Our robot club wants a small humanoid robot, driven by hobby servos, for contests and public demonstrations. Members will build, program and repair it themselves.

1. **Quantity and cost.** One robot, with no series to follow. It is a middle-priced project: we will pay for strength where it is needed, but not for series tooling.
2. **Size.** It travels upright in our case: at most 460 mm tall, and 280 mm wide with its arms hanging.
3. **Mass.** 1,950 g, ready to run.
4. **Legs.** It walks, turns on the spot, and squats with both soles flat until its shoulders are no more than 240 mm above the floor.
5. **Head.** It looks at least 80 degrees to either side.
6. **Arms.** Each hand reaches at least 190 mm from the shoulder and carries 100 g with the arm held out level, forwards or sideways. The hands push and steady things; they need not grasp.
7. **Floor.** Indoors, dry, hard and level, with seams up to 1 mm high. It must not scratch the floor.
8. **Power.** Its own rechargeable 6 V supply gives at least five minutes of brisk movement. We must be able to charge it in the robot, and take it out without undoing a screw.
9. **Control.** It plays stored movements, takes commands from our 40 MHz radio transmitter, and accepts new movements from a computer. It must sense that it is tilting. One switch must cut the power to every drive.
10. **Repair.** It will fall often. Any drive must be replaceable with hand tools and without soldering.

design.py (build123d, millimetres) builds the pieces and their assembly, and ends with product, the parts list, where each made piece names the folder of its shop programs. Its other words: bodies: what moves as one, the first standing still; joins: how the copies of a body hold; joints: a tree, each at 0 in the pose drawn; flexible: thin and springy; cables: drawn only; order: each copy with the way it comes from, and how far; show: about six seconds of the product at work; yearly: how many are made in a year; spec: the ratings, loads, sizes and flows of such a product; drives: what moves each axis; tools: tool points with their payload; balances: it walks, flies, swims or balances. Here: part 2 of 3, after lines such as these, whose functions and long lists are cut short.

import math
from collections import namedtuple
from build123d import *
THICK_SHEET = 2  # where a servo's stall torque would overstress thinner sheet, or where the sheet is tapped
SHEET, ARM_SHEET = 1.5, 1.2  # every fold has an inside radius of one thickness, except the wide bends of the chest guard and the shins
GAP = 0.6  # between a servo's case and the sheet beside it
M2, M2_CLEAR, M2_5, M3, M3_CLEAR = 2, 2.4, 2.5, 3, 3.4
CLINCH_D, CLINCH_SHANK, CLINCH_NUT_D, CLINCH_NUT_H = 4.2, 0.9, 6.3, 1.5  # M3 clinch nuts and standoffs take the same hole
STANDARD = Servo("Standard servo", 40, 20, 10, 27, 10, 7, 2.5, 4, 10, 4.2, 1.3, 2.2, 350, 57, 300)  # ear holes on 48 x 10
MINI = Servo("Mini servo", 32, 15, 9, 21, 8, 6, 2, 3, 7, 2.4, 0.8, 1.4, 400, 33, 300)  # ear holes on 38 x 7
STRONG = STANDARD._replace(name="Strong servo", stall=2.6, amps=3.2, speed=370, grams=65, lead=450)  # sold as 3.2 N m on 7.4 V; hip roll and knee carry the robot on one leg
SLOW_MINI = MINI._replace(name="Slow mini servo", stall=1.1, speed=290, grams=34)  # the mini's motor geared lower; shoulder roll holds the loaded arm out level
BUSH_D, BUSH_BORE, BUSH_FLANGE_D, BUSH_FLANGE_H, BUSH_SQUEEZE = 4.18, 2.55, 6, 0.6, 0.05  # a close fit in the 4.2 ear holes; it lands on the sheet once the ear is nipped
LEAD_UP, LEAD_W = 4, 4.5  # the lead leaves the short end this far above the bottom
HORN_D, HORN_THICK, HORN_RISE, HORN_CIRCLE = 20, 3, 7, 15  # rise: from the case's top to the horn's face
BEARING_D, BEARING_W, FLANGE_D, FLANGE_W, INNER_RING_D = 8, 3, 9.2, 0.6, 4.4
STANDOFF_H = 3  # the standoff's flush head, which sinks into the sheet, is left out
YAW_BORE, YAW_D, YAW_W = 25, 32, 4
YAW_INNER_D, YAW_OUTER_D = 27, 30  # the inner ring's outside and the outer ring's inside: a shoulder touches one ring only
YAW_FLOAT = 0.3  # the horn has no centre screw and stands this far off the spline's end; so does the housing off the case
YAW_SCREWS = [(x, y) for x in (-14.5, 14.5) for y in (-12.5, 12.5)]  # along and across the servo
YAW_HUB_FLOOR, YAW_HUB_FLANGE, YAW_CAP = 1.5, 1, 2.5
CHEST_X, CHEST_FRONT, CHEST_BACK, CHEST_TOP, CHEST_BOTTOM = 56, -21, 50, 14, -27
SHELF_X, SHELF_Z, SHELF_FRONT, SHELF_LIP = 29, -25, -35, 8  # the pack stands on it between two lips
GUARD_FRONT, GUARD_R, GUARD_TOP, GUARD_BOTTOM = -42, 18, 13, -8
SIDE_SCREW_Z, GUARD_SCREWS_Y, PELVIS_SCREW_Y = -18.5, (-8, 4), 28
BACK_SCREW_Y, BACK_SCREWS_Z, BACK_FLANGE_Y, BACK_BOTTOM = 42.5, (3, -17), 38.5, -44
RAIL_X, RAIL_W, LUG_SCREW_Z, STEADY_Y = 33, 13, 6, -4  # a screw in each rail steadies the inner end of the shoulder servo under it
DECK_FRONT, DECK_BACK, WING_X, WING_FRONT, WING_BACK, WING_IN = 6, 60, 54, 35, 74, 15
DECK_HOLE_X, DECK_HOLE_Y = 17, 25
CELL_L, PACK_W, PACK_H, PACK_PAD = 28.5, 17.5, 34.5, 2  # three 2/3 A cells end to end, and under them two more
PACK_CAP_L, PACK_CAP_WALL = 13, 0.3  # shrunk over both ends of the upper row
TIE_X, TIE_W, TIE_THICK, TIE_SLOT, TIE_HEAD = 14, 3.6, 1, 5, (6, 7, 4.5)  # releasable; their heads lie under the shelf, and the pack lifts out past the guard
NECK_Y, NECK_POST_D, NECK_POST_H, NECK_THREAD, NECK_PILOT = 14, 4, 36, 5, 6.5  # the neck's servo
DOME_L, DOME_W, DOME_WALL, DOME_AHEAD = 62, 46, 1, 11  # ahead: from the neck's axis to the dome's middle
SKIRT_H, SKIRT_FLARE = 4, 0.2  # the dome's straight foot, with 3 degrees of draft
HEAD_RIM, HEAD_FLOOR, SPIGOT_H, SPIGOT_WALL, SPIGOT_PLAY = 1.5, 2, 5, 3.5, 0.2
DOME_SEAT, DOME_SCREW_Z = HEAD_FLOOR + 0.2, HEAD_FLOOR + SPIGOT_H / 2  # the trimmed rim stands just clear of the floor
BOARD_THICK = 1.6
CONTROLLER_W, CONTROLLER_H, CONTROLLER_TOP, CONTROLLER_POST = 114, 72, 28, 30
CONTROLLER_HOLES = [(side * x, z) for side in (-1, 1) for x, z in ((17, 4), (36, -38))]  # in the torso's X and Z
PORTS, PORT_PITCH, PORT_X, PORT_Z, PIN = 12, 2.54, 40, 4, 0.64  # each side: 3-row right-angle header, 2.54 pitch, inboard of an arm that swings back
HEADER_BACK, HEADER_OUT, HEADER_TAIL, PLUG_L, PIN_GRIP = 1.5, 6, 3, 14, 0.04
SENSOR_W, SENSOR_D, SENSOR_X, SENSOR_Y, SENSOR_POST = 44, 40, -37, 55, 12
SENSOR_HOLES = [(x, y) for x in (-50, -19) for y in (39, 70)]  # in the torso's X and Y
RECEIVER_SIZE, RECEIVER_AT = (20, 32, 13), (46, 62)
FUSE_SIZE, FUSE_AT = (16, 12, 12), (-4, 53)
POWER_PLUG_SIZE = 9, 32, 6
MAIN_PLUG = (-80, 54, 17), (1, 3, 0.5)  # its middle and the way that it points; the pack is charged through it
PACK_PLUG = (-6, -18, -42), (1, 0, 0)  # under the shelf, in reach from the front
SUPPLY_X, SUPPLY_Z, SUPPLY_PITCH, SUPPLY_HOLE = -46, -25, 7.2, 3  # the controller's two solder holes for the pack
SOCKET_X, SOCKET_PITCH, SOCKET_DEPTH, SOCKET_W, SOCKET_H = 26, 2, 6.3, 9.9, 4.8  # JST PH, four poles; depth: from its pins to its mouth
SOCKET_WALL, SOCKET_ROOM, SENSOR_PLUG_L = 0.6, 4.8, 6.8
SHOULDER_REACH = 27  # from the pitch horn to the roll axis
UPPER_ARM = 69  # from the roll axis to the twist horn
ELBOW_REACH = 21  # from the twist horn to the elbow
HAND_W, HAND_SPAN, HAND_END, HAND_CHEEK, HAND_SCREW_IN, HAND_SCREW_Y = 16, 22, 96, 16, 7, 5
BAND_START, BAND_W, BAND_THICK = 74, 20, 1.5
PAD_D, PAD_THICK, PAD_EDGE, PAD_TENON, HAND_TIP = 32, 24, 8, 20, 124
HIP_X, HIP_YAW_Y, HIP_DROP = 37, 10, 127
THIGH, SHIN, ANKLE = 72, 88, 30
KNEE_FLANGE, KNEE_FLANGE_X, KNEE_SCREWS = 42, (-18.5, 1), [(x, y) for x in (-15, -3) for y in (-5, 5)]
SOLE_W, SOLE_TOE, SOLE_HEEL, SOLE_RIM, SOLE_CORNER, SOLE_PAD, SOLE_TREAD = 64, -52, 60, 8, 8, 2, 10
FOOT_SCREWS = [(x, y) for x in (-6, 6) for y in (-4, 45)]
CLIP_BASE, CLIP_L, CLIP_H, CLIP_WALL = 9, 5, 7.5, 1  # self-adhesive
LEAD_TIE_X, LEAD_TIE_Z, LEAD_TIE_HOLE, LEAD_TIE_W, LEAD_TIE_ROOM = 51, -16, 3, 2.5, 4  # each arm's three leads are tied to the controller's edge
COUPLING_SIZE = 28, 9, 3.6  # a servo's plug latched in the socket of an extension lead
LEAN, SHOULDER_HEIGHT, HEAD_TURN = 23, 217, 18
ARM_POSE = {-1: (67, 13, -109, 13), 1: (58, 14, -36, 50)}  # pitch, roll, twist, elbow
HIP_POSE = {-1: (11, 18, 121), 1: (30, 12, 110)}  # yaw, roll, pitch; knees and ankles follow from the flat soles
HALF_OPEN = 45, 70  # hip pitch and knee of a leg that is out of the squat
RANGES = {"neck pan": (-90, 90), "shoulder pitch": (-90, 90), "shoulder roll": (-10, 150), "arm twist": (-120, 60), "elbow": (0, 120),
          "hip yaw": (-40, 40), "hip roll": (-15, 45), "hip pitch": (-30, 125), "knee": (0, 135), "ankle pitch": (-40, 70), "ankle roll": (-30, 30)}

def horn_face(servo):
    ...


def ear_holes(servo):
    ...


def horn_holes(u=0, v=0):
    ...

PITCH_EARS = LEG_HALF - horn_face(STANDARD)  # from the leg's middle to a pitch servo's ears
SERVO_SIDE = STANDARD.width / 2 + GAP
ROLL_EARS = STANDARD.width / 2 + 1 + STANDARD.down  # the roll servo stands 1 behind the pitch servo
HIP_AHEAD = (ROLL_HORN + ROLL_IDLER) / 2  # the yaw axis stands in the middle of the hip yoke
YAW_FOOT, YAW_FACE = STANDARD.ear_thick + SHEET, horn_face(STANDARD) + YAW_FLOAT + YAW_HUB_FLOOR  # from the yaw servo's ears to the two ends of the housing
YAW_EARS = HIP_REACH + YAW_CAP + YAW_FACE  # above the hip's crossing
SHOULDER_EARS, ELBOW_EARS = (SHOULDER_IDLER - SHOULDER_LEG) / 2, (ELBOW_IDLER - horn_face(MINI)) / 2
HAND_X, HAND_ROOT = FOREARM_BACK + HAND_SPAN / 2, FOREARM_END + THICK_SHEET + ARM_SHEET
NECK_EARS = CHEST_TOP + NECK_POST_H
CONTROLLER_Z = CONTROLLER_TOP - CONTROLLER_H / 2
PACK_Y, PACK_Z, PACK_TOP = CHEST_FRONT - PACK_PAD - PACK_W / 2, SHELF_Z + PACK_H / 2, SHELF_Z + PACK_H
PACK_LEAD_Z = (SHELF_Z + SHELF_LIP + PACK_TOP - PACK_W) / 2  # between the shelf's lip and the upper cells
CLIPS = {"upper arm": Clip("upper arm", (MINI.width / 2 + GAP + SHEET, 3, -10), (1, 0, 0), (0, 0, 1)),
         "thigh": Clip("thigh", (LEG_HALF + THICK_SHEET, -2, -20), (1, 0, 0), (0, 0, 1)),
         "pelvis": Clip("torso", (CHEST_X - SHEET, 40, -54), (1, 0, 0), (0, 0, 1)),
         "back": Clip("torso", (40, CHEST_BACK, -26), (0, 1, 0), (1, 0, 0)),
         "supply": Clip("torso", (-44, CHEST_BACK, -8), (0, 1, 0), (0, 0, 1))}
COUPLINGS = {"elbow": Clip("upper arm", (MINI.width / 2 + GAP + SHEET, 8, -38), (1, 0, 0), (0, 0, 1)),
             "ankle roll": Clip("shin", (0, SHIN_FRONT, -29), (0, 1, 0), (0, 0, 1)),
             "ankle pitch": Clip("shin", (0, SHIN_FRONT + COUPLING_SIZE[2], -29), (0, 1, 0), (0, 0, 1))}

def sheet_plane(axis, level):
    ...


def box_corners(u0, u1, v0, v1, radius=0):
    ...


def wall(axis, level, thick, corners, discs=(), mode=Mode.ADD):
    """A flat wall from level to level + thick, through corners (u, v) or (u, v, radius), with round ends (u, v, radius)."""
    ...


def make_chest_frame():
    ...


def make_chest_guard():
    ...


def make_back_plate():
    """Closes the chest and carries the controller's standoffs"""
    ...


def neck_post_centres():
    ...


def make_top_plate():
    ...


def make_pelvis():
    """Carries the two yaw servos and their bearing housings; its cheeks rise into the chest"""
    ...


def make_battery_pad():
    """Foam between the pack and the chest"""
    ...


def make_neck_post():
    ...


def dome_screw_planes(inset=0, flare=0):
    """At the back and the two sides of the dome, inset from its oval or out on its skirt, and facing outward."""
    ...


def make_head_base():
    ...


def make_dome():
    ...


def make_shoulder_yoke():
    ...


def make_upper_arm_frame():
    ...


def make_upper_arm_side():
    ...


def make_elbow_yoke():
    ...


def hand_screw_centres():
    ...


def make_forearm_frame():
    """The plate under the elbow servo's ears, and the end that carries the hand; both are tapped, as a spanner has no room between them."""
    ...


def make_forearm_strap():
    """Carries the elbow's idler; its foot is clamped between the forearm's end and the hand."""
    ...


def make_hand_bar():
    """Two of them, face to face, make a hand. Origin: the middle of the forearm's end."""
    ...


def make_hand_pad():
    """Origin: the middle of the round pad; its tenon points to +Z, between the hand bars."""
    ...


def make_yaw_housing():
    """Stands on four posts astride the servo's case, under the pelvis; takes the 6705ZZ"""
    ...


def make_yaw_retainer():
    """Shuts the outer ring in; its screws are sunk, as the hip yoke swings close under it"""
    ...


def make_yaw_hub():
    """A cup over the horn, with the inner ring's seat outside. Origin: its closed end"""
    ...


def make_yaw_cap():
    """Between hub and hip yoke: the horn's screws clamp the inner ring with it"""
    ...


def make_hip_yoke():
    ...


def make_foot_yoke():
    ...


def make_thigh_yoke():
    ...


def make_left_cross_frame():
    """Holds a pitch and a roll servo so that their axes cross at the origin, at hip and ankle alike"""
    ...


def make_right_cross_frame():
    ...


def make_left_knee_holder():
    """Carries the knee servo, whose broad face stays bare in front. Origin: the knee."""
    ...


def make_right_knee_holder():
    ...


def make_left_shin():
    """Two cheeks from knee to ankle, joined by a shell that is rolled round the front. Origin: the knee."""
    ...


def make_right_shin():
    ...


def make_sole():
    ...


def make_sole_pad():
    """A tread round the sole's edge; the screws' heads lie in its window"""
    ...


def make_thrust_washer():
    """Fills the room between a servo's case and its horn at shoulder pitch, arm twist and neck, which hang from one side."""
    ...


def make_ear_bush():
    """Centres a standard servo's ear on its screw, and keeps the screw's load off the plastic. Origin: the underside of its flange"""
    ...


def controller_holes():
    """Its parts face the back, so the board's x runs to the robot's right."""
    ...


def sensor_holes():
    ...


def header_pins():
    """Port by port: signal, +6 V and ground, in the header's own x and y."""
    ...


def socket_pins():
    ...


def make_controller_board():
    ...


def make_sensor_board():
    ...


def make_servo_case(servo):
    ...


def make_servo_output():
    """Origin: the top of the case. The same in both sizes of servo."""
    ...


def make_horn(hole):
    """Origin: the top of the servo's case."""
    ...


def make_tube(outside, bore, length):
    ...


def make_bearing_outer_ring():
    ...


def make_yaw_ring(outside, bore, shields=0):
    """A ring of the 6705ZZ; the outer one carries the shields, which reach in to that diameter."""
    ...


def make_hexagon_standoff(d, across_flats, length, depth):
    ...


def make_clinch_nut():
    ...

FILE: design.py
def make_battery_pack():
    r = PACK_W / 2
    with BuildPart() as pack:
        with Locations((0, 0, PACK_H - r)):
            Cylinder(r, 3 * CELL_L, rotation=(0, 90, 0))
            with GridLocations(3 * CELL_L - PACK_CAP_L, 0, 2, 1):
                Cylinder(r + PACK_CAP_WALL, PACK_CAP_L, rotation=(0, 90, 0))
        fillet(pack.edges().filter_by(GeomType.CIRCLE).filter_by(lambda edge: abs(edge.arc_center.X) > 1.4 * CELL_L), 2.5)
        with BuildPart() as lower:
            with BuildSketch(Plane.YZ):
                with Locations((0, PACK_H / 2)):
                    SlotOverall(PACK_H, PACK_W, rotation=90)
            extrude(amount=CELL_L, both=True)
            fillet(lower.edges().filter_by(Axis.X, reverse=True), 2.5)
    return pack.part


def make_cable_tie():
    """Drawn round the pack, its shelf and the chest's front wall."""
    back, low = CHEST_FRONT + SHEET, SHELF_Z - SHEET
    with BuildPart() as tie:
        for t, mode in ((TIE_THICK, Mode.ADD), (0, Mode.SUBTRACT)):
            front = PACK_Y - PACK_W / 2 - t
            wall("X", -TIE_W / 2, TIE_W, [(back + t, low - t, 2 * SHEET + t), (back + t, PACK_TOP + t, t), (front, PACK_TOP + t, PACK_W / 2 + t),
                                          (front, low + 6 - t / 2, 5), (SHELF_FRONT - 0.5 - t / 2, low - t, 1)], mode=mode)
        with Locations((0, PACK_Y + 2, low - TIE_THICK)):
            Box(*TIE_HEAD, align=(Align.CENTER, Align.CENTER, Align.MAX))  # ratchet head
        with Locations((0, PACK_Y + 2 - TIE_HEAD[1] / 2, low - TIE_HEAD[2])):
            Box(TIE_W, 4, TIE_THICK, align=(Align.CENTER, Align.MAX, Align.MAX))  # release tab
    return tie.part


def make_lead_tie():
    """Through its hole and round the controller's edge, with the leads under the board. Origin: the hole, at the board's underside; the edge lies at +X."""
    edge = CONTROLLER_W / 2 - LEAD_TIE_X
    with BuildPart() as tie:
        for t, mode in ((TIE_THICK, Mode.ADD), (0, Mode.SUBTRACT)):
            wall("Y", -LEAD_TIE_W / 2, LEAD_TIE_W, [(TIE_THICK / 2 - t, BOARD_THICK + t, t), (TIE_THICK / 2 - t, -LEAD_TIE_ROOM - t, 1 + t),
                                                    (edge + t, -LEAD_TIE_ROOM - t, 1 + t), (edge + t, BOARD_THICK + t, t)], mode=mode)
        with Locations((edge / 2, 0, BOARD_THICK + TIE_THICK)):
            Box(4.6, 4.6, 3, align=(Align.CENTER, Align.CENTER, Align.MIN))  # ratchet head
    return tie.part


def make_block(size, radius):
    """The outside of the receiver, the fuse holder or a lead coupling, standing on z = 0."""
    with BuildPart() as block:
        Box(*size, align=(Align.CENTER, Align.CENTER, Align.MIN))
        fillet(block.edges().filter_by(Axis.Z), radius)
        chamfer(block.edges().group_by(Axis.Z)[-1], 0.6)
    return block.part


def make_power_plug():
    width, length, height = POWER_PLUG_SIZE
    with BuildPart() as plug:
        Box(width - 2, length, height - 1)
        with Locations((0, -2, 0)):
            Box(width, length / 2, height + 1)
        fillet(plug.edges().filter_by(Axis.Y), 1)
        with Locations((0, -4, height / 2 + 1)):
            Box(4, 12, 2)  # latch
    return plug.part


def make_header():
    """Origin: the board's top, under the middle of the outer row; the pins point to +X."""
    with BuildPart() as header:
        with Locations((HEADER_BACK, 0, 0)):
            Box(PORT_PITCH, PORTS * PORT_PITCH, 3 * PORT_PITCH, align=(Align.MIN, Align.CENTER, Align.MIN))
        tip, h = HEADER_BACK + PORT_PITCH + HEADER_OUT, PIN / 2
        with BuildSketch(*[sheet_plane("Y", port[0][1]) for port in header_pins()]):
            for x, _ in header_pins()[0]:
                z = PORT_PITCH / 2 - x
                Polygon((x - h, -HEADER_TAIL), (x + h, -HEADER_TAIL), (x + h, z - h), (tip, z - h), (tip, z + h), (x - h, z + h), align=None)
        extrude(amount=h, both=True)
    return header.part


def make_servo_plug():
    """Three poles at 2.54 pitch with a key rib. Origin: its mouth, at the middle pole."""
    jaw = (PIN - PIN_GRIP) / 2
    with BuildPart() as plug:
        wall("X", 0, PLUG_L, box_corners(-1.22, 1.22, -3.8, 3.8))
        wall("X", 0, PLUG_L / 2, box_corners(0.2, 1.22, 3.8, 4.8))
        for pole in (-1, 0, 1):
            wall("X", 0, HEADER_OUT + 1, box_corners(-jaw, jaw, pole * PORT_PITCH - jaw, pole * PORT_PITCH + jaw), mode=Mode.SUBTRACT)
    return plug.part


def make_sensor_socket():
    """Origin: the board's top, amid the pins; the mouth faces +X, with a slot for the plug's key."""
    half, mouth = SOCKET_W / 2, SOCKET_DEPTH - SOCKET_ROOM
    with BuildPart() as socket:
        wall("X", -1.3, SOCKET_DEPTH + 1.3, box_corners(-half, half, 0, SOCKET_H))
        wall("X", mouth, SOCKET_ROOM, box_corners(SOCKET_WALL - half, half - SOCKET_WALL, SOCKET_WALL, SOCKET_H - SOCKET_WALL), mode=Mode.SUBTRACT)
        wall("X", mouth, SOCKET_ROOM, box_corners(-2.1, 2.1, SOCKET_WALL, SOCKET_H), mode=Mode.SUBTRACT)
        with Locations(*[(0, pin, 0) for pin in socket_pins()]):
            Cylinder(0.25, HEADER_TAIL, align=(Align.CENTER, Align.CENTER, Align.MAX))
    return socket.part


def make_sensor_plug():
    """Origin: its tip, level with the board."""
    half = SOCKET_W / 2 - SOCKET_WALL + PIN_GRIP / 2
    with BuildPart() as plug:
        wall("X", 0, SENSOR_PLUG_L, box_corners(-half, half, SOCKET_WALL, SOCKET_H - SOCKET_WALL))
        wall("X", 0, SENSOR_PLUG_L, box_corners(-2, 2, SOCKET_WALL, SOCKET_H))  # key
        wall("X", SENSOR_PLUG_L - 1, 1, box_corners(-SOCKET_W / 2, SOCKET_W / 2, SOCKET_WALL, SOCKET_H))  # grip
    return plug.part


def make_cable_clip():
    """Stands on z = 0; the leads run along X and slip in under the hook."""
    half, t = CLIP_BASE / 2, CLIP_WALL
    with BuildPart() as clip:
        wall("X", -CLIP_L / 2, CLIP_L, [(-half, 0), (half, 0), (half, CLIP_H, 3), (-half, CLIP_H, 3)])
        wall("X", -CLIP_L / 2, CLIP_L, [(t - half, t), (half, t), (half, 2 * t), (half - t, 2 * t), (half - t, CLIP_H - t, 2), (t - half, CLIP_H - t, 2)], mode=Mode.SUBTRACT)
        wall("Z", 0, t, box_corners(-half, half, -half, half, 1))
    return clip.part


def make_wrist_band():
    with BuildPart() as band:
        with BuildSketch():
            RectangleRounded(HAND_SPAN + 2 * BAND_THICK, HAND_W + 2 * BAND_THICK + 0.6, BAND_THICK + 0.3)
            with Locations((BAND_THICK, HAND_W / 2 + 0.3 + BAND_THICK)):
                RectangleRounded(HAND_SPAN, 2 * BAND_THICK, 0.5)  # the end that laps over
            RectangleRounded(HAND_SPAN, HAND_W + 0.6, 0.3, mode=Mode.SUBTRACT)
        extrude(amount=BAND_W)
    return band.part


# ---- Where every copy stands, what moves with it, and when it goes in
PLACES, BODIES = {}, {"torso": []}
JOINS, JOINTS, DRIVES, ORDER = [], [], [], []
FRAMES = {"torso": Pos(0, 0, SHOULDER_HEIGHT) * Rot(LEAN, 0, 0)}  # each body's own frame
SERVOS, LEADS, ANGLES = {}, {}, {}  # by joint: its servo; body and place of that servo's lead outlet; its angle from upright, as drawn
SIDES = {-1: "right", 1: "left"}
UP, DOWN, FRONT, BACK = (0, 0, 1), (0, 0, -1), (0, -1, 0), (0, 1, 0)


def facing(origin, z_dir, x_dir=None):
    return Location(Plane(origin, x_dir=x_dir, z_dir=z_dir))


def point(frame, *local):
    return [round(v, 4) for v in (frame * Pos(*local)).position]


def way(frame, local):
    return [round(v, 6) for v in (frame * Pos(*local)).position - frame.position]


def put(piece, body, place=Location()):
    """One more copy of a piece, at place in its body's frame."""
    PLACES.setdefault(piece, []).append(FRAMES[body] * place)
    copy = f"{piece}-{len(PLACES[piece])}"
    BODIES.setdefault(body, []).append(copy)
    return copy


def step(copies, body, comes_from, travel, place=Location()):
    return {"put": copies, "from": way(FRAMES[body] * place, comes_from), "travel": travel}


def path_step(copies, body, moves, place=Location()):
    """A step of several straight moves, from the copies' place outward."""
    return {"put": copies, "path": [way(FRAMES[body] * place, move) for move in moves]}


def fit(piece, body, comes_from, travel, place=Location()):
    """Puts a copy in; it comes from a direction in its body's frame."""
    return step([put(piece, body, place)], body, comes_from, travel)


def screws(size, body, face, centres):
    """Screws whose heads bear on z = 0 of face. All get threadlocker, but for the dome's: it crazes polycarbonate."""
    return step([put(f"Screw {size}", body, face * Pos(*centre)) for centre in centres], body, UP, 7, face)


def unit(name, steps, body, comes_from, travel):
    """A group that is built aside, and then put in whole."""
    return [{"group": name, "steps": steps}, step([f"@{name}"], body, comes_from, travel)]


def join(kind, first, second):
    JOINS.append([first["put"][0], second["put"][0], kind])


def body_of(s, link):
    return link if link == "torso" else f"{SIDES[s]} {link}"


def stick(piece, s, spot, under):
    """Sticks a small piece on by its adhesive back or by double-sided tape."""
    link, *vectors = spot
    body, at = body_of(s, link), facing(*((s * x, y, z) for x, y, z in vectors))
    stuck = step([put(piece, body, at)], body, UP, 10, at)
    join("glue", stuck, under)
    return stuck


def clip(s, name, bracket):
    return stick("Cable clip", s, CLIPS[name], bracket)


def coupling(s, name, under):
    return stick("Lead coupling", s, COUPLINGS[name], under)


class ServoJoint:
    """One servo and the hinge that it drives. seat: the servo's place about the hinge's point; holder: the body that carries its case."""

    def __init__(self, side, kind, on, moves, offset, axis, angle, servo, seat, holder):
        self.name, self.servo, self.holder = f"{side} {kind}".strip(), servo, holder
        self.driven = moves if holder == on else on
        pivot = FRAMES[on] * Pos(*offset)
        FRAMES[moves] = pivot * Rot(*(angle * v for v in axis))
        self.case_at, self.horn_at = ((Pos(*offset) if body == on else Location()) * seat for body in (holder, self.driven))
        self.top = self.horn_at * Pos(0, 0, servo.up)
        self.parts = [put(f"{servo.name} case", holder, self.case_at), put(f"{servo.name} output", self.driven, self.top)]
        self.hinge = {"name": self.name, "type": "hinge", "on": on, "moves": moves, "at": point(pivot, 0, 0, 0), "axis": way(pivot, axis),
                      "range": [round(end - angle, 1) for end in RANGES[kind]]}
        JOINTS.append(self.hinge)
        # A hobby servo is sold by its stall torque and has no rated one; it holds a third of it without overheating
        DRIVES.append({"joint": self.name, "by": self.parts, "rated": round(servo.stall / 3, 2), "peak": servo.stall, "speed": servo.speed, "brake": False})
        SERVOS[self.name], ANGLES[self.name] = servo, angle
        LEADS[self.name] = holder, self.case_at * Pos(servo.nose, 0, LEAD_UP - servo.down)

    def servo_in(self, comes_from=UP):
        return step(self.parts, self.holder, comes_from, 45, self.case_at)

    def mount(self, hung=False):
        """A standard case: four bushes fill its ear holes, and screws go through them into the tapped sheet. hung: the sheet lies on the horn's side."""
        face, centres = self.case_at * (Rot(180, 0, 0) if hung else Pos(0, 0, self.servo.ear_thick)), ear_holes(self.servo)
        bushes = step([put("Ear bush", self.holder, face * Pos(*centre)) for centre in centres], self.holder, UP, 5, face)
        return [self.servo_in(DOWN if hung else UP), bushes, screws("M2.5x6", self.holder, face * Pos(0, 0, BUSH_FLANGE_H), centres)]

    def ear_screws(self, size):
        """A mini case: through its ears into tapped holes."""
        return screws(size, self.holder, self.case_at * Pos(0, 0, self.servo.ear_thick), ear_holes(self.servo))

    def horn(self, piece="Disc horn"):
        return step([put(piece, self.driven, self.top)], self.driven, UP, 8, self.top)

    def centre_screw(self):
        return screws("M3x6", self.driven, self.top * Pos(0, 0, HORN_RISE), [(0, 0)])

    def thrust_washer(self):
        return step([put("Thrust washer", self.holder, self.case_at * Pos(0, 0, self.servo.up))], self.holder, UP, 8, self.case_at)

    def yaw_bearing(self):
        """Housing, horn, hub with bearing, and the retainer, whose screws go through the housing into the pelvis."""
        fixed, turning = (at * Pos(0, 0, YAW_FACE) for at in (self.case_at, self.horn_at))
        housing = step([put("Yaw housing", self.holder, self.case_at * Pos(0, 0, YAW_FOOT))], self.holder, UP, 15, fixed)
        horn = step([put("Disc horn", self.driven, self.top * Pos(0, 0, YAW_FLOAT))], self.driven, UP, 12, turning)
        hub = step([put("Yaw hub", self.driven, turning)], self.driven, UP, 10, turning)
        outer, inner = put("Yaw bearing outer ring", self.holder, fixed * Pos(0, 0, -YAW_W)), put("Yaw bearing inner ring", self.driven, turning * Pos(0, 0, -YAW_W))
        JOINS.extend([[outer, housing["put"][0], "press"], [inner, hub["put"][0], "press"]])
        ORDER.append({"group": f"{self.name} hub", "steps": [hub, step([outer, inner], self.holder, UP, 8, fixed)]})
        return [housing, horn, step([f"@{self.name} hub"], self.holder, UP, 10, fixed), step([put("Yaw retainer", self.holder, fixed)], self.holder, UP, 10, fixed),
                step([put("Sunk screw M2x20", self.holder, fixed * Pos(*centre, THICK_SHEET)) for centre in YAW_SCREWS], self.holder, UP, 22, fixed)]

    def horn_screws(self, thick, size="M2x4"):
        """The usual length stays inside the horn, clear of a thrust washer."""
        return screws(size, self.driven, self.top * Pos(0, 0, HORN_RISE + thick), horn_holes())

    def idler(self, holder, level):
        """Clinches the standoff into the holder, whose inner face lies level below the ears."""
        self.pivot_at = Pos(0, 0, -level) * Rot(180, 0, 0)
        at = self.case_at * self.pivot_at
        standoff = step([put("Clinch standoff", self.holder, at)], self.holder, DOWN, 5, at)
        join("press", standoff, holder)  # clinched: the sheet flows into its groove
        return standoff

    def bearing(self, bracket):
        """Sets the bearing in the bracket's leg with retaining compound, and screws its inner ring to the standoff."""
        inner, outer = (at * self.pivot_at * Pos(0, 0, STANDOFF_H) for at in (self.case_at, self.horn_at))
        rings = step([put("Bearing outer ring", self.driven, outer), put("Bearing inner ring", self.holder, inner)], self.holder, UP, 5, inner)
        join("glue", rings, bracket)
        return [rings, screws("M3x6", self.holder, inner * Pos(0, 0, BEARING_W), [(0, 0)])]

    def close(self, bracket, thick):
        """Fixes a yoke that has been slid over the servo: the idler first, then the horn."""
        return [*self.bearing(bracket), self.horn_screws(thick, "M2x5" if thick == THICK_SHEET else "M2x4"), self.centre_screw()]


def build_torso():
    """The chest with its shoulder servos, the pelvis with its yaw servos, and the pack."""
    shoulders, hips = {}, {}
    for s, side in SIDES.items():
        shoulders[s] = ServoJoint(side, "shoulder pitch", "torso", f"{side} shoulder", (s * CHEST_X, 0, 0), (-1, 0, 0), ARM_POSE[s][0],
                             STANDARD, facing((0, 0, 0), (s, 0, 0), FRONT), "torso")
        hips[s] = ServoJoint(side, "hip yaw", "torso", f"{side} hip yoke", (s * HIP_X, HIP_YAW_Y, -HIP_DROP), (0, 0, s), HIP_POSE[s][0],
                        STANDARD, facing((0, 0, YAW_EARS), DOWN, FRONT), "torso")
    chest = fit("Chest frame", "torso", UP, 50)
    ORDER.append(chest)
    for s, joint in shoulders.items():
        ORDER.extend([*joint.mount(), joint.thrust_washer(), joint.horn(), joint.centre_screw()])

    back = [fit("Back plate", "torso", BACK, 20)]
    back += [clip(1, "supply", back[0]), *(clip(s, "back", back[0]) for s in SIDES)]
    inside = facing((0, CHEST_BACK - THICK_SHEET, 0), FRONT, (1, 0, 0))
    back.append(step([put("Controller standoff", "torso", facing((x, CHEST_BACK, z), BACK, (1, 0, 0))) for x, z in CONTROLLER_HOLES], "torso", BACK, 10))
    back.append(screws("M3x6", "torso", inside, CONTROLLER_HOLES))
    ORDER.extend(unit("back", back, "torso", BACK, 20))
    for s in SIDES:
        ORDER.append(screws("M2x4", "torso", facing((s * CHEST_X, 0, 0), (s, 0, 0), (0, s, 0)), [(s * BACK_SCREW_Y, z) for z in BACK_SCREWS_Z]))

    pelvis = [fit("Pelvis", "torso", DOWN, 60)]
    for s in SIDES:
        for y in (*GUARD_SCREWS_Y, PELVIS_SCREW_Y):
            pelvis.append(fit("Clinch nut", "torso", (-s, 0, 0), 5, facing((s * (CHEST_X - 2 * SHEET), y, SIDE_SCREW_Z), (-s, 0, 0))))
            join("press", pelvis[-1], pelvis[0])  # clinched
    for s, joint in hips.items():
        pelvis += [*joint.mount(hung=True), *joint.yaw_bearing(), clip(s, "pelvis", pelvis[0])]
    ORDER.extend(unit("pelvis", pelvis, "torso", DOWN, 40))
    for s in SIDES:
        ORDER.append(screws("M3x5", "torso", facing((s * CHEST_X, 0, 0), (s, 0, 0), (0, s, 0)), [(s * PELVIS_SCREW_Y, SIDE_SCREW_Z)]))
    build_top()

    pad = fit("Battery pad", "torso", FRONT, 25, facing((0, CHEST_FRONT, PACK_Z), FRONT, (1, 0, 0)))
    join("glue", pad, chest)  # the foam's adhesive back
    ORDER.extend([pad, fit("Chest guard", "torso", FRONT, 60)])
    for s in SIDES:
        ORDER.append(screws("M3x6", "torso", facing((s * (CHEST_X + ARM_SHEET), 0, 0), (s, 0, 0), (0, s, 0)), [(s * y, SIDE_SCREW_Z) for y in GUARD_SCREWS_Y]))
    pack = path_step([put("Battery pack", "torso", Pos(0, PACK_Y, SHELF_Z))], "torso", [(0, 0, GUARD_TOP - SHELF_Z + 2), (0, -40, 0)])
    ORDER.append(pack)
    for s in SIDES:
        tie = {"put": [put("Cable tie", "torso", Pos(s * TIE_X, 0, 0))], "in_place": "tied"}
        join("tie", tie, pack)
        join("tie", tie, chest)
        ORDER.append(tie)
    ORDER.append(fit("Power plug", "torso", FRONT, 40, PACK_PLUG_AT))
    return shoulders, hips


def build_top():
    """The top plate with the neck and the head, and what rides behind them."""
    neck = ServoJoint("", "neck pan", "torso", "head", (0, NECK_Y, NECK_EARS), UP, HEAD_TURN, MINI, facing((0, 0, 0), UP, FRONT), "torso")
    plate = fit("Top plate", "torso", UP, 20)
    posts = step([put("Neck post", "torso", Pos(x, y, CHEST_TOP)) for x, y in neck_post_centres()], "torso", UP, 10)
    standoffs = step([put("Sensor standoff", "torso", Pos(x, y, CHEST_TOP)) for x, y in SENSOR_HOLES], "torso", UP, 10)
    grommets = step([put("Deck grommet", "torso", Pos(s * DECK_HOLE_X, DECK_HOLE_Y, CHEST_TOP)) for s in SIDES], "torso", UP, 8)
    under = facing((0, 0, CHEST_TOP - THICK_SHEET), DOWN, (1, 0, 0))
    ORDER.extend(unit("top", [plate, grommets, posts, standoffs, screws("M2x5", "torso", under, [(x, -y) for x, y in neck_post_centres() + SENSOR_HOLES])], "torso", UP, 20))
    ORDER.append(screws("M2x4", "torso", Pos(0, 0, CHEST_TOP), [(s * RAIL_X, BACK_SCREW_Y) for s in SIDES]))
    ORDER.append(screws("M2x5", "torso", Pos(0, 0, STANDARD.width / 2 + 5), [(s * RAIL_X, STEADY_Y) for s in SIDES]))  # their tips bear on the servos, and their heads stand clear
    ORDER.append(screws("M2x4", "torso", facing((0, CHEST_FRONT, 0), FRONT, (1, 0, 0)), [(s * RAIL_X, LUG_SCREW_Z) for s in SIDES]))
    for piece, at in (("Receiver", RECEIVER_AT), ("Fuse holder", FUSE_AT)):
        box = fit(piece, "torso", UP, 20, Pos(*at, CHEST_TOP))
        join("glue", box, plate)  # on double-sided tape, whose thickness is left out
        ORDER.append(box)

    sensor, board = fit("Sensor board", "torso", UP, 15, SENSOR_AT), fit("Controller board", "torso", BACK, 15, CONTROLLER_AT)
    sockets = [step([put("Sensor socket", "torso", at)], "torso", UP, 10, at) for at in SOCKETS_AT]
    join("solder", sockets[0], sensor)
    join("solder", sockets[1], board)
    ORDER.extend([*unit("sensor", [sensor, sockets[0]], "torso", UP, 15), screws("M2x5", "torso", SENSOR_AT * Pos(0, 0, BOARD_THICK), sensor_holes())])
    headers = {s: fit("Servo header", "torso", BACK, 10, header_place(s)) for s in SIDES}
    for header in headers.values():
        join("solder", header, board)
    ORDER.extend(unit("controller", [board, sockets[1], *headers.values()], "torso", BACK, 15))
    ORDER.append(screws("M3x6", "torso", CONTROLLER_AT * Pos(0, 0, BOARD_THICK), controller_holes()))
    for s, header in headers.items():
        for port in range(len(PORT_USE[s])):
            plug = fit("Servo plug", "torso", (s, 0, 0), 10, plug_place(s, port))
            join("press", plug, header)  # held by its spring contacts
            ORDER.append(plug)
        tie = {"put": [put("Lead tie", "torso", facing((s * LEAD_TIE_X, CHEST_BACK + CONTROLLER_POST, LEAD_TIE_Z), BACK, (s, 0, 0)))], "in_place": "tied"}
        join("tie", tie, board)
        ORDER.append(tie)
    for socket, at in zip(sockets, SOCKETS_AT):
        plug = step([put("Sensor plug", "torso", at * Pos(SOCKET_DEPTH - SOCKET_ROOM, 0, 0))], "torso", (1, 0, 0), 6, at)
        join("press", plug, socket)  # held by its contacts and friction ribs
        ORDER.append(plug)
    ORDER.append(fit("Power plug", "torso", (-1, 0, 0), 20, MAIN_PLUG_AT))

    ORDER.extend([neck.servo_in(), neck.ear_screws("M2x5"), neck.thrust_washer(), neck.horn(), neck.centre_screw()])
    base = Pos(0, -DOME_AHEAD, horn_face(MINI))
    ORDER.extend([fit("Head base", "head", UP, 10, base), neck.horn_screws(HEAD_FLOOR), fit("Dome", "head", UP, 10, base * Pos(0, 0, DOME_SEAT))])
    ORDER.extend(screws("M2x4", "head", base * Location(plane), [(0, 0)]) for plane in dome_screw_planes(flare=SKIRT_FLARE))


def build_arm(s, pitch):
    side, (_, roll_angle, twist_angle, elbow_angle) = SIDES[s], ARM_POSE[s]
    shoulder, upper, elbow_yoke, forearm = (f"{side} {link}" for link in ("shoulder", "upper arm", "elbow yoke", "forearm"))
    turned = Rot(0, 0, 90 + 90 * s)  # the elbow's horn faces the body on both sides
    roll = ServoJoint(side, "shoulder roll", shoulder, upper, (s * (horn_face(STANDARD) + SHOULDER_REACH), 0, 0), (0, -s, 0), roll_angle,
                 SLOW_MINI, facing((0, -SHOULDER_EARS, 0), FRONT, UP), upper)
    twist = ServoJoint(side, "arm twist", upper, elbow_yoke, (0, 0, -UPPER_ARM), (0, 0, s), twist_angle, MINI, facing((0, 0, horn_face(MINI)), DOWN, FRONT), upper)
    elbow = ServoJoint(side, "elbow", elbow_yoke, forearm, (0, 0, -ELBOW_REACH), (-1, 0, 0), elbow_angle, MINI, turned * facing((ELBOW_EARS, 0, 0), (1, 0, 0), UP), forearm)

    bracket = fit("Shoulder yoke", shoulder, (s, 0, 0), 10, roll.horn_at * Rot(0, 0, 90 * s))
    ORDER.extend([bracket, pitch.horn_screws(THICK_SHEET)])
    frame, plate = fit("Upper arm frame", upper, (1, 0, 0), 20), fit("Upper arm side", upper, (-1, 0, 0), 15)
    outside = frame if s > 0 else plate
    steps = [frame, roll.idler(frame, MINI.down + GAP), roll.servo_in((0, 1, 0)), twist.servo_in((0, 1, 0)), plate, roll.ear_screws("M2x4"), twist.ear_screws("M2x4"),
             twist.thrust_washer(), twist.horn(), twist.centre_screw(), clip(s, "upper arm", outside), coupling(s, "elbow", outside)]
    ORDER.extend(unit(upper, steps, shoulder, (s, 0, 0), 45))
    ORDER.extend([*roll.bearing(bracket), roll.horn("Shoulder horn"), roll.centre_screw(), roll.horn_screws(0, "M2x5")])

    bracket = fit("Elbow yoke", elbow_yoke, DOWN, 10, elbow.horn_at)
    ORDER.extend([bracket, twist.horn_screws(SHEET)])
    strap, frame = fit("Forearm strap", forearm, DOWN, 20, turned), fit("Forearm frame", forearm, UP, 10, turned)
    hand = turned * Pos(HAND_X, 0, -HAND_ROOT)
    bars = [fit("Hand bar", forearm, DOWN, 25, hand * Rot(0, 0, angle)) for angle in (0, 180)]
    pad = fit("Hand pad", forearm, DOWN, 25, turned * Pos(HAND_X, 0, PAD_D / 2 - HAND_TIP))
    band = {"put": [put("Wrist band", forearm, turned * Pos(HAND_X, 0, -BAND_START - BAND_W))], "in_place": "wound"}
    for bar in bars:
        join("glue", pad, bar)
        join("tie", band, bar)  # wound round and closed by its hooks
    steps = [strap, elbow.idler(strap, MINI.down + GAP), frame, *bars,
             screws("M2x5", forearm, turned * facing((0, 0, -HAND_ROOT - ARM_SHEET), DOWN, (1, 0, 0)), hand_screw_centres()),
             elbow.servo_in(), elbow.ear_screws("M2x4"), elbow.horn(), pad, band]
    ORDER.extend(unit(forearm, steps, elbow_yoke, DOWN, 30))
    ORDER.extend(elbow.close(bracket, SHEET))


def cross_block(s, body, pitch, roll):
    frame = fit(f"{SIDES[s].capitalize()} cross frame", body, UP, 20)
    return [frame, pitch.idler(frame, STANDARD.down + GAP), roll.idler(frame, ROLL_EARS + SERVO_SIDE), *pitch.mount(), pitch.horn(), *roll.mount(), roll.horn()]


def build_leg(s, yaw):
    side, (_, roll_angle, pitch_angle) = SIDES[s], HIP_POSE[s]
    hip_yoke, hip, thigh, shin, ankle, foot = (f"{side} {link}" for link in ("hip yoke", "hip block", "thigh", "shin", "ankle block", "foot"))
    pitch_seat, roll_seat = facing((s * PITCH_EARS, 0, 0), (s, 0, 0), DOWN), facing((0, ROLL_EARS, 0), BACK, DOWN)
    rise = lambda body, axis: way(FRAMES[body], axis)[2]

    hip_roll = ServoJoint(side, "hip roll", hip_yoke, hip, (0, -HIP_AHEAD, 0), (0, -s, 0), roll_angle, STRONG, roll_seat, hip)
    hip_pitch = ServoJoint(side, "hip pitch", hip, thigh, (0, 0, 0), (-1, 0, 0), pitch_angle, STANDARD, pitch_seat, hip)
    drop, back, up = ANKLE - point(FRAMES[thigh], 0, 0, -THIGH)[2], rise(thigh, BACK), rise(thigh, UP)
    bend = math.degrees(math.atan2(up, back) + math.asin(drop / SHIN / math.hypot(back, up))) % 360
    knee = ServoJoint(side, "knee", thigh, shin, (0, 0, -THIGH), (1, 0, 0), bend, STRONG, pitch_seat, thigh)
    tip = math.degrees(math.atan2(rise(shin, BACK), rise(shin, UP)))
    ankle_pitch = ServoJoint(side, "ankle pitch", shin, ankle, (0, 0, -SHIN), (-1, 0, 0), tip, STANDARD, pitch_seat, ankle)
    cant = s * math.degrees(math.atan2(rise(ankle, (1, 0, 0)), rise(ankle, UP)))
    ankle_roll = ServoJoint(side, "ankle roll", ankle, foot, (0, 0, 0), (0, s, 0), cant, STANDARD, roll_seat, ankle)

    for joint in (hip_pitch, ankle_pitch):  # in the squat the heel is under the hip: their full swing needs the knee opened first
        joint.hinge["after"] = {knee.name: -round(bend / 2)}
    for joint in (yaw, hip_roll):  # and the thigh is close to the hip yoke and to the other thigh: these swing fully with the leg half open
        joint.hinge["after"] = {hip_pitch.name: HALF_OPEN[0] - pitch_angle, knee.name: round(HALF_OPEN[1] - bend)}

    cap = fit("Yaw cap", hip_yoke, DOWN, 10, yaw.horn_at * Pos(0, 0, YAW_FACE))
    bracket = fit("Hip yoke", hip_yoke, DOWN, 10, facing((0, -HIP_AHEAD, 0), BACK, UP))
    ORDER.extend([cap, bracket, screws("M2x10", hip_yoke, yaw.horn_at * Pos(0, 0, YAW_FACE + YAW_CAP + THICK_SHEET), horn_holes())])
    ORDER.extend(unit(hip, cross_block(s, hip, hip_pitch, hip_roll), hip_yoke, DOWN, 55))
    ORDER.extend(hip_roll.close(bracket, THICK_SHEET))

    bracket = fit("Thigh yoke", thigh, UP, 10, facing((0, 0, 0), (s, 0, 0), DOWN))
    holder = fit(f"{side.capitalize()} knee holder", thigh, DOWN, 10, Pos(0, 0, -THIGH))
    steps = [holder, knee.idler(holder, STANDARD.down + GAP), *knee.mount(), knee.horn(), bracket,
             screws("M2x4", thigh, Pos(0, 0, KNEE_FLANGE + THICK_SHEET - THIGH), [(s * x, y) for x, y in KNEE_SCREWS])]
    ORDER.extend(unit(thigh, steps, thigh, DOWN, 45))
    ORDER.extend([*hip_pitch.close(bracket, THICK_SHEET), clip(s, "thigh", bracket)])

    bracket = fit(f"{side.capitalize()} shin", shin, FRONT, 35)
    under = coupling(s, "ankle roll", bracket)
    ORDER.extend([*unit(shin, [bracket, under, coupling(s, "ankle pitch", under)], shin, FRONT, 35), *knee.close(bracket, SHEET)])
    ORDER.extend(unit(ankle, cross_block(s, ankle, ankle_pitch, ankle_roll), shin, DOWN, 60))
    ORDER.extend(ankle_pitch.close(bracket, SHEET))

    sole, pad = fit("Sole", foot, DOWN, 10, Pos(0, 0, SOLE_PAD - ANKLE)), fit("Sole pad", foot, DOWN, 10, Pos(0, 0, -ANKLE))
    bracket = fit("Foot yoke", foot, UP, 15, facing((0, 0, 0), BACK, DOWN))
    join("glue", pad, sole)
    ORDER.extend(unit(foot, [sole, bracket, screws("M2x4", foot, Pos(0, 0, SOLE_PAD - ANKLE) * Rot(0, 180, 0), FOOT_SCREWS), pad], foot, DOWN, 35))
    ORDER.extend(ankle_roll.close(bracket, THICK_SHEET))


CONTROLLER_AT = facing((0, CHEST_BACK + CONTROLLER_POST, CONTROLLER_Z), BACK, (-1, 0, 0))
SENSOR_AT = Pos(SENSOR_X, SENSOR_Y, CHEST_TOP + SENSOR_POST)
SOCKETS_AT = [SENSOR_AT * Pos(SENSOR_W / 2 - SOCKET_DEPTH, 0, BOARD_THICK), CONTROLLER_AT * Pos(-SOCKET_X, CONTROLLER_H / 2 - SOCKET_DEPTH, BOARD_THICK) * Rot(0, 0, 90)]
MAIN_PLUG_AT, PACK_PLUG_AT = (facing(at, (x, y, z), (y, -x, 0)) * Rot(90, 0, 0) for at, (x, y, z) in (MAIN_PLUG, PACK_PLUG))
ARM_JOINTS = ("shoulder pitch", "shoulder roll", "arm twist", "elbow")
LEG_JOINTS = ("hip yaw", "hip roll", "hip pitch", "knee", "ankle pitch", "ankle roll")

PORT_USE = {s: [f"{side} {kind}" for kind in ARM_JOINTS + LEG_JOINTS] for s, side in SIDES.items()}  # from the top port down
PORT_USE[1] = ["receiver", "neck pan"] + PORT_USE[1]


def header_place(s):
    return CONTROLLER_AT * Pos(-s * PORT_X, PORT_Z - CONTROLLER_Z, BOARD_THICK) * Rot(0, 0, 90 + 90 * s)


def plug_place(s, port):
    return header_place(s) * Pos(HEADER_BACK + PORT_PITCH, s * (port - (PORTS - 1) / 2) * PORT_PITCH, 1.5 * PORT_PITCH)


shoulder_pitch, hip_yaw = build_torso()
for hand_side in SIDES:
    build_leg(hand_side, hip_yaw[hand_side])
for hand_side in SIDES:
    build_arm(hand_side, shoulder_pitch[hand_side])


# ---- Wiring. A way is a list of (body, x, y, z), given for the left side, with the leads' direction where they are held
CORE, SLEEVE, POWER_WIRE, AERIAL = 1, 4, 2.6, 1.6  # 26 AWG cores (22 AWG in the extensions, simplified), black sleeving, 2 mm2 thin-wall wire
LEAD_COLOURS = ("black", "red", "white")  # ground, +6 V, signal
IN_CLIP = {name: (link, *(Vector(at) + Vector(out) * CLIP_H / 2), *along) for name, (link, at, out, along) in CLIPS.items()}
IN_TIE = {name: ("torso", LEAD_TIE_X + out, CHEST_BACK + CONTROLLER_POST - LEAD_TIE_ROOM / 2, LEAD_TIE_Z, *DOWN) for name, out in (("shoulder roll", 2), ("arm twist", 4), ("elbow", 4))}
TIE_WAY = [("torso", 70, 81, 3), ("torso", 62, 77, -7)]
ARM_LOOPS = {-1: [("torso", 49, 77, -35), ("torso", 76, 76, -42), ("torso", 88, 70, 3), ("torso", 102, 43, 6), ("upper arm", 11, -9, 5)],
             1: [("torso", 49, 76, -36), ("torso", 64, 58, -56), ("torso", 78, 36, -44), ("torso", 102, 30, -30), ("upper arm", 13, 8, 6)]}
ROLL_LOOPS = {-1: [("torso", 54, 71, -42), ("torso", 74, 62, -46), ("torso", 87, 50, -30), ("torso", 97, 28, -15), ("upper arm", 11, 6, 26)],
              1: [("torso", 46, 74, -40), ("torso", 64, 56, -52), ("torso", 72, 36, -38), ("torso", 78, 23, -22), ("upper arm", -14, 12, 20)]}
CHEST_WAY = [("torso", 68, 78, 5), ("torso", 57, 58, -20), IN_CLIP["back"], ("torso", 24, 53, -25), ("torso", 19, 41, -22)]
HIP_WAY = [("torso", 69, 76, -6), ("torso", 62, 50, -36), IN_CLIP["pelvis"], ("torso", 58, 48, -72), ("torso", 49, 70, -93), ("hip yoke", 10, 44, -1), ("hip block", 5, 49, -22)]
THIGH_WAY = [("hip block", 18, 28, -18), ("hip block", 30, 11, -7), IN_CLIP["thigh"], ("thigh", 30, -4, -46), ("thigh", 25, -16, -69), ("thigh", 14, -13, -85)]
KNEE_LOOP = [("thigh", 15, 6, -95), ("shin", 3, -27, -3)]
ANKLE_LOOP = [("shin", -3, -29, -53), ("shin", -16, -33, -61), ("shin", -26, -22, -64), ("shin", -32, -9, -73), ("ankle block", -32, -11, -3), ("ankle block", -27, -6, -15)]  # round the ankle block's swing
WAYS = {"shoulder pitch": CHEST_WAY + [("torso", 21, 20, -9), ("torso", 15, -9, -3), ("torso", 26, -17, -1)],
        "hip yaw": CHEST_WAY + [("torso", 22, 25, -27), ("torso", 22, 0, -33), ("torso", 30, -9, -38)],
        "arm twist": [IN_CLIP["upper arm"], ("upper arm", 14, -3, -24), ("upper arm", 14, -14, -33), ("upper arm", 5, -16, -37)],
        "elbow": [IN_CLIP["upper arm"]],
        "hip roll": [("hip block", 0, 27, -22)],
        "hip pitch": [("hip block", -6, 24, -21), ("hip block", -14, 6, -20)],
        "knee": THIGH_WAY + [("thigh", 4, -4, -95), ("thigh", -11, -1, -92)],
        "ankle pitch": THIGH_WAY + KNEE_LOOP,
        "ankle roll": THIGH_WAY + KNEE_LOOP,
        "neck pan": [("torso", 70, 80, 22), ("torso", 62, 50, 22), ("torso", 40, 28, 19), ("torso", 20, 1, 22), ("torso", 6, -5, 29), ("torso", 1, 0, 32)],
        "receiver": [("torso", 66, 80, 19), ("torso", 64, 72, 20)]}
PAST_COUPLING = {"elbow": [("upper arm", 17, -4, -59), ("upper arm", 12, -21, -58), ("elbow yoke", 6, -28, -10), ("forearm", 6, -6, 15)],
                 "ankle pitch": ANKLE_LOOP + [("ankle block", -20, -3, -16)],
                 "ankle roll": ANKLE_LOOP + [("ankle block", -26, 7, -16), ("ankle block", -4, 14, -18)]}
PACK_WAY = [("torso", -40, -30, -21), ("torso", -37, -22, -37)]
FUSE_WAY = [("torso", 24, -8, -40), ("torso", 14, 18, -22), ("torso", 16, 23, 2), ("torso", 17, 27, 17), ("torso", 20, 41, 22), ("torso", 12, 51, 20)]
PLUS_WAY = [("torso", -37, 55, 19), ("torso", -55, 48, 19), ("torso", -62, 34, 19), ("torso", -73, 25, 18), ("torso", -84, 29, 14)]
MINUS_WAY = [("torso", 23, -4, -41), ("torso", 8, 14, -34), ("torso", -12, 22, -14), ("torso", -15, 23, 4), ("torso", -18, 27, 17), ("torso", -29, 45, 23), ("torso", -52, 49, 17), ("torso", -68, 24, 18), ("torso", -79, 25, 15)]
SUPPLY_WAY = [("torso", -48, 59, -24), IN_CLIP["supply"], ("torso", -46, 58, 5), ("torso", -57, 77, 9), ("torso", -67, 78, 17)]
SENSOR_WAY = [("torso", 6, 59, 32), ("torso", 23, 65, 40), ("torso", 27, 78, 41)]
AERIAL_WAY = [("torso", 20, 38, 18), ("torso", 0, 30, 19), ("torso", -9, 22, 20), ("torso", -17, 12, 20), ("torso", -31, 13, 20), ("torso", -39, 25, 20)]


def stations(start, route, end, s=0):
    """Body, point, direction and breadthwise direction along a way. start and end: (body, place), where the wire leaves along +X and lies broad along Y."""
    spots = [(body, FRAMES[body] * at) for body, at in (start, end)]
    named = [(body_of(s, link), (x * (s or 1), y, z), along) for link, x, y, z, *along in route]
    bodies = [spots[0][0], *(body for body, _, _ in named), spots[1][0]]
    points = [spots[0][1].position, *(Vector(point(FRAMES[body], *at)) for body, at, _ in named), spots[1][1].position]
    chords = [(b - a).normalized() for a, b in zip(points, points[1:])]
    headings = [Vector(way(spots[0][1], (1, 0, 0))), *((a + b).normalized() for a, b in zip(chords, chords[1:])), Vector(way(spots[1][1], (-1, 0, 0)))]
    for k, (body, _, along) in enumerate(named, 1):
        if along:
            held = Vector(way(FRAMES[body], along)).normalized()
            headings[k] = held if held.dot(headings[k]) > 0 else -held
    broad = [Vector(way(spots[0][1], (0, 1, 0)))]
    for chord, heading in zip(chords, headings[1:-1]):
        carried = broad[-1] - chord * 2 * broad[-1].dot(chord)
        broad.append((carried - heading * carried.dot(heading)).normalized())
    last = Vector(way(spots[1][1], (0, 1, 0)))
    return list(zip(bodies, points, headings, broad + [last if last.dot(broad[-1]) > 0 else -last]))


def wire(d, colour, run, beside=0, over=0, spread=1):
    """One core along a run: beside its middle line, and over it between the ends; spread parts the cores at the first end."""
    through = []
    for k, (body, at, heading, broad) in enumerate(run):
        shift = broad * beside * (spread if k == 0 else 1) + heading.cross(broad) * (over if 0 < k < len(run) - 2 else 0)
        through.append([body, [round(v, 2) for v in at + shift], [round(v, 3) for v in heading]])
    return {"d": d, "finish": f"{colour} plastic", "through": through}


def flat_lead(run, layer=0, spread=1, turn=1):
    """turn: -1 lays the cores the other way round."""
    return [wire(CORE, colour, run, turn * (pole - 1) * CORE, layer * CORE, spread) for pole, colour in enumerate(LEAD_COLOURS)]


def coupling_end(s, name, end):
    """The upper (1) or the lower (-1) end of a lead's coupling."""
    link, *vectors = COUPLINGS[name]
    at = facing(*((s * x, y, z) for x, y, z in vectors))
    return body_of(s, link), at * Pos(end * COUPLING_SIZE[0] / 2, 0, COUPLING_SIZE[2] / 2) * Rot(0, 0, 90 - 90 * end)


def servo_leads(s):
    outlets = {**LEADS, "receiver": ("torso", Pos(RECEIVER_AT[0] + RECEIVER_SIZE[0] / 2, RECEIVER_AT[1] + 8, CHEST_TOP + 6))}
    cables = []
    for port, name in enumerate(PORT_USE[s]):
        kind = name.removeprefix(f"{SIDES[s]} ")
        loop = (ROLL_LOOPS if kind == "shoulder roll" else ARM_LOOPS)[s]
        trunk = [*TIE_WAY, IN_TIE[kind], *loop] if kind in IN_TIE else HIP_WAY if kind in LEG_JOINTS[1:] else []
        end = coupling_end(s, kind, 1) if kind in COUPLINGS else outlets[name]
        run = stations(("torso", plug_place(s, port) * Pos(PLUG_L, 0, 0) * Rot(90, 0, 0)), trunk + WAYS.get(kind, []), end, s)
        layer = LEG_JOINTS.index(kind) - 3 if kind in LEG_JOINTS[1:] else {"arm twist": 0.5, "elbow": -0.5, "hip yaw": 1}.get(kind, 0)
        cables += flat_lead(run, layer, PORT_PITCH / CORE)
        if kind in COUPLINGS:
            onward = stations(coupling_end(s, kind, -1), PAST_COUPLING[kind], outlets[name], s)
            cables += flat_lead(onward, kind == "ankle roll", turn=round(run[-1][-1].dot(onward[0][-1])))  # each core keeps its pole through the coupling
        if kind in ("shoulder roll", "elbow"):
            cables.append(wire(SLEEVE, "black", run[len(TIE_WAY) + 2:len(trunk) + (kind == "elbow")]))
    return cables


def torso_wires():
    """The pack's wires through plugs and fuse, the tilt sensor's cable and the receiver's aerial."""
    terminal = lambda at, heading, broad: ("torso", facing(at, Vector(heading).cross(Vector(broad)), heading))
    plug_end = lambda plug, end, x: ("torso", plug * Pos(x, end * POWER_PLUG_SIZE[1] / 2, 0) * Rot(0, 0, 90 * end))
    fuse = [terminal((FUSE_AT[0] + x * FUSE_SIZE[0] / 2, FUSE_AT[1], CHEST_TOP + FUSE_SIZE[2] / 2), (x, 0, 0), BACK) for x in (1, -1)]
    pack = stations(terminal((-CELL_L, PACK_Y, PACK_LEAD_Z), (-1, 0, 0), FRONT), PACK_WAY, plug_end(PACK_PLUG_AT, -1, 0))
    supply = stations(terminal((SUPPLY_X, CHEST_BACK + CONTROLLER_POST, SUPPLY_Z - SUPPLY_PITCH / 2), FRONT, UP), SUPPLY_WAY, plug_end(MAIN_PLUG_AT, 1, 0))
    pair = {"red": POWER_WIRE / 2, "black": -POWER_WIRE / 2}
    sockets = [("torso", at * Pos(SOCKET_DEPTH - SOCKET_ROOM + SENSOR_PLUG_L, 0, SOCKET_H / 2)) for at in SOCKETS_AT]
    sensor = stations(sockets[0], SENSOR_WAY, sockets[1])
    aerial = stations(terminal((RECEIVER_AT[0] - RECEIVER_SIZE[0] / 2, RECEIVER_AT[1] - 10, CHEST_TOP + 5), (-1, 0, 0), BACK), AERIAL_WAY,
                      terminal((SENSOR_X, WING_FRONT + 8, CHEST_TOP + AERIAL / 2), FRONT, (1, 0, 0)))
    return [*(wire(POWER_WIRE, colour, pack, beside) for colour, beside in pair.items()),
            wire(POWER_WIRE, "red", stations(plug_end(PACK_PLUG_AT, 1, pair["red"]), FUSE_WAY, fuse[0])),
            wire(POWER_WIRE, "red", stations(fuse[1], PLUS_WAY, plug_end(MAIN_PLUG_AT, -1, -pair["red"]))),
            wire(POWER_WIRE, "black", stations(plug_end(PACK_PLUG_AT, 1, pair["black"]), MINUS_WAY, plug_end(MAIN_PLUG_AT, -1, -pair["black"]))),
            *(wire(POWER_WIRE, colour, supply, beside, spread=SUPPLY_PITCH / POWER_WIRE) for colour, beside in pair.items()),
            *(wire(CORE, colour, sensor, pin * CORE / SOCKET_PITCH, spread=SOCKET_PITCH / CORE) for pin, colour in zip(socket_pins(), ("red", "white", "white", "black"))),
            wire(AERIAL, "blue", aerial)]


# Rails. PACK: five high-rate NiMH cells, 6 V, through the pack's plug, the 30 A fuse and the main plug on 2 mm2 wire to J1 of the controller.
#   SERVO: 6 V, 10 A in a brisk move, from PACK through Q1 to Q4. The stall currents add up to 44.6 A (4 x 3.2, 10 x 2.2, 7 x 1.4), which board and
#   transistors bear; behind the 0.09 ohm of cells, plugs and wire no more than 27 A flows, within the 30 A of pack, plugs and fuse.
#   The stop switch SW2 cuts every drive. So does the processor, by Q5, when the pack runs low or sags for long, and with SW1 off the rail is dead.
#   LOGIC: 3.3 V, 50 mA, from PACK through SW1, a diode, a reservoir and the regulator U2, for processor, pose memory and tilt sensor.
# Each servo holds its own motor driver and potentiometer, and has no brake. Its three-core lead is cut to its way; elbows and ankles have an extension.
# It plugs into the port that PORT_USE gives it: header J2 for the right side, J3 for the left side, the neck and the receiver.
# Each port has a resettable fuse, which holds its servo's rated torque and opens on a short or a lasting stall. Behind pack, fuse and lead even a strong servo stalls within the 3 A of its pins.
# A plug that is turned round meets the board with its rib. Every lead that moves is tied or clipped to the torso between its plug and its loop.
# The tilt sensor takes LOGIC and returns two voltages by its four-core cable to J4. J5 and J6 take the programmer's cable on the bench.
CABLES = [*servo_leads(-1), *servo_leads(1), *torso_wires()]


def posture(seconds, neck, right_arm, left_arm, right_leg, left_leg):
    """Arms: pitch, roll, twist, elbow. Legs: yaw, roll, pitch, knee, ankle pitch, ankle roll."""
    angles = {"neck pan": neck}
    for side, arm, leg in (("right", right_arm, right_leg), ("left", left_arm, left_leg)):
        angles.update({f"{side} {kind}": angle for kind, angle in zip(ARM_JOINTS + LEG_JOINTS, arm + leg)})
    return {"move": {name: round(angle - ANGLES[name], 1) for name, angle in angles.items()}, "seconds": seconds}


def moved(leg, by):
    return tuple(angle + more for angle, more in zip(leg, by))


UNDER_FORE, UNDER, UNDER_AFT = (-6, -14, 121, 127, 30, -15), (-6, -14, 116, 129, 37, -15), (-6, -14, 111, 131, 44, -15)  # the foot under the centre of gravity
LEVEL_FORE, LEVEL, LEVEL_AFT = (3, 6, 122, 128, 29, 7), (3, 6, 117, 131, 37, 7), (3, 6, 112, 132, 43, 7)  # the weight on both feet
OUT_FORE, OUT, OUT_AFT = (10, 24, 118, 123, 30, 26), (10, 24, 114, 125, 36, 26), (10, 23, 109, 127, 43, 25)  # the free foot
LIFT, BRACE = (1, 0, 6, 7, 1, 0), (0, 0, 1, 2, 1, -6)  # while a foot is up, the standing ankle rolls in to make up for what its leg's brackets and servos give
GUARD_FORE, GUARD, GUARD_AFT = (52, 12, 0, 100), (42, 12, 0, 100), (32, 12, 0, 100)  # the arm swings with the stride, and so shares the weight between hip and knee
PUNCH, WAVE_OUT, WAVE_IN = (88, 8, -60, 5), (25, 90, 55, 15), (35, 100, 55, 70)
SHOW = [
    posture(0.8, 0, GUARD, GUARD, LEVEL, LEVEL),
    posture(0.7, -50, WAVE_OUT, GUARD, UNDER, OUT),
    posture(0.4, -30, WAVE_IN, GUARD, moved(UNDER, BRACE), moved(OUT, LIFT)),
    posture(0.4, -15, WAVE_OUT, GUARD_AFT, moved(UNDER_AFT, BRACE), moved(OUT_FORE, LIFT)),
    posture(0.4, 0, WAVE_OUT, GUARD_AFT, UNDER_AFT, OUT_FORE),
    posture(0.6, 20, GUARD, PUNCH, LEVEL_AFT, LEVEL_FORE),
    posture(0.6, 50, GUARD_FORE, WAVE_OUT, OUT_AFT, UNDER_FORE),
    posture(0.4, 30, GUARD_FORE, WAVE_IN, moved(OUT_AFT, LIFT), moved(UNDER_FORE, BRACE)),
    posture(0.4, 15, GUARD_AFT, WAVE_OUT, moved(OUT_FORE, LIFT), moved(UNDER_AFT, BRACE)),
    posture(0.4, 0, GUARD_AFT, WAVE_OUT, OUT_FORE, UNDER_AFT),
    posture(0.6, 0, PUNCH, GUARD, LEVEL_FORE, LEVEL_AFT),
    {"move": {name: 0 for name in ANGLES}, "seconds": 1}]


def copies(piece, shape):
    return [place * shape for place in PLACES[piece]]


if __name__ == "__main__":
    assembly = Compound(children=[
        *copies("Chest frame", make_chest_frame()),  # Chest frame
        *copies("Chest guard", make_chest_guard()),  # Chest guard
        *copies("Back plate", make_back_plate()),  # Back plate
        *copies("Top plate", make_top_plate()),  # Top plate
        *copies("Pelvis", make_pelvis()),  # Pelvis
        *copies("Battery pad", make_battery_pad()),  # Battery pad
        *copies("Neck post", make_neck_post()),  # Neck post
        *copies("Head base", make_head_base()),  # Head base
        *copies("Dome", make_dome()),  # Dome
        *copies("Shoulder yoke", make_shoulder_yoke()),  # Shoulder yoke
        *copies("Upper arm frame", make_upper_arm_frame()),  # Upper arm frame
        *copies("Upper arm side", make_upper_arm_side()),  # Upper arm side
        *copies("Elbow yoke", make_elbow_yoke()),  # Elbow yoke
        *copies("Forearm frame", make_forearm_frame()),  # Forearm frame
        *copies("Forearm strap", make_forearm_strap()),  # Forearm strap
        *copies("Hand bar", make_hand_bar()),  # Hand bar
        *copies("Hand pad", make_hand_pad()),  # Hand pad
        *copies("Yaw housing", make_yaw_housing()),  # Yaw housing
        *copies("Yaw retainer", make_yaw_retainer()),  # Yaw retainer
        *copies("Yaw hub", make_yaw_hub()),  # Yaw hub
        *copies("Yaw cap", make_yaw_cap()),  # Yaw cap
        *copies("Hip yoke", make_hip_yoke()),  # Hip yoke
        *copies("Left cross frame", make_left_cross_frame()),  # Left cross frame
        *copies("Right cross frame", make_right_cross_frame()),  # Right cross frame
        *copies("Thigh yoke", make_thigh_yoke()),  # Thigh yoke
        *copies("Left knee holder", make_left_knee_holder()),  # Left knee holder
        *copies("Right knee holder", make_right_knee_holder()),  # Right knee holder
        *copies("Left shin", make_left_shin()),  # Left shin
        *copies("Right shin", make_right_shin()),  # Right shin
        *copies("Foot yoke", make_foot_yoke()),  # Foot yoke
        *copies("Sole", make_sole()),  # Sole
        *copies("Sole pad", make_sole_pad()),  # Sole pad
        *copies("Thrust washer", make_thrust_washer()),  # Thrust washer
        *copies("Ear bush", make_ear_bush()),  # Ear bush
        *copies("Controller board", make_controller_board()),  # Controller board
        *copies("Sensor board", make_sensor_board()),  # Sensor board
        *copies("Standard servo case", make_servo_case(STANDARD)),  # Standard servo case
        *copies("Standard servo output", make_servo_output()),  # Standard servo output
        *copies("Strong servo case", make_servo_case(STRONG)),  # Strong servo case
        *copies("Strong servo output", make_servo_output()),  # Strong servo output
        *copies("Mini servo case", make_servo_case(MINI)),  # Mini servo case
        *copies("Mini servo output", make_servo_output()),  # Mini servo output
        *copies("Slow mini servo case", make_servo_case(SLOW_MINI)),  # Slow mini servo case
        *copies("Slow mini servo output", make_servo_output()),  # Slow mini servo output
        *copies("Disc horn", make_horn(M2)),  # Disc horn
        *copies("Shoulder horn", make_horn(M2_CLEAR)),  # Shoulder horn
        *copies("Bearing outer ring", make_bearing_outer_ring()),  # Bearing outer ring
        *copies("Bearing inner ring", make_tube(INNER_RING_D, M3, BEARING_W)),  # Bearing inner ring
        *copies("Yaw bearing outer ring", make_yaw_ring(YAW_D, YAW_OUTER_D, YAW_INNER_D + 0.1)),  # Yaw bearing outer ring
        *copies("Yaw bearing inner ring", make_yaw_ring(YAW_INNER_D, YAW_BORE)),  # Yaw bearing inner ring
        *copies("Clinch standoff", make_tube(CLINCH_D, M3, STANDOFF_H)),  # Clinch standoff
        *copies("Clinch nut", make_clinch_nut()),  # Clinch nut
        *copies("Controller standoff", make_hexagon_standoff(M3, 5.5, CONTROLLER_POST, 8)),  # Controller standoff
        *copies("Sensor standoff", make_hexagon_standoff(M2, 4, SENSOR_POST, SENSOR_POST / 2)),  # Sensor standoff
        *copies("Battery pack", make_battery_pack()),  # Battery pack
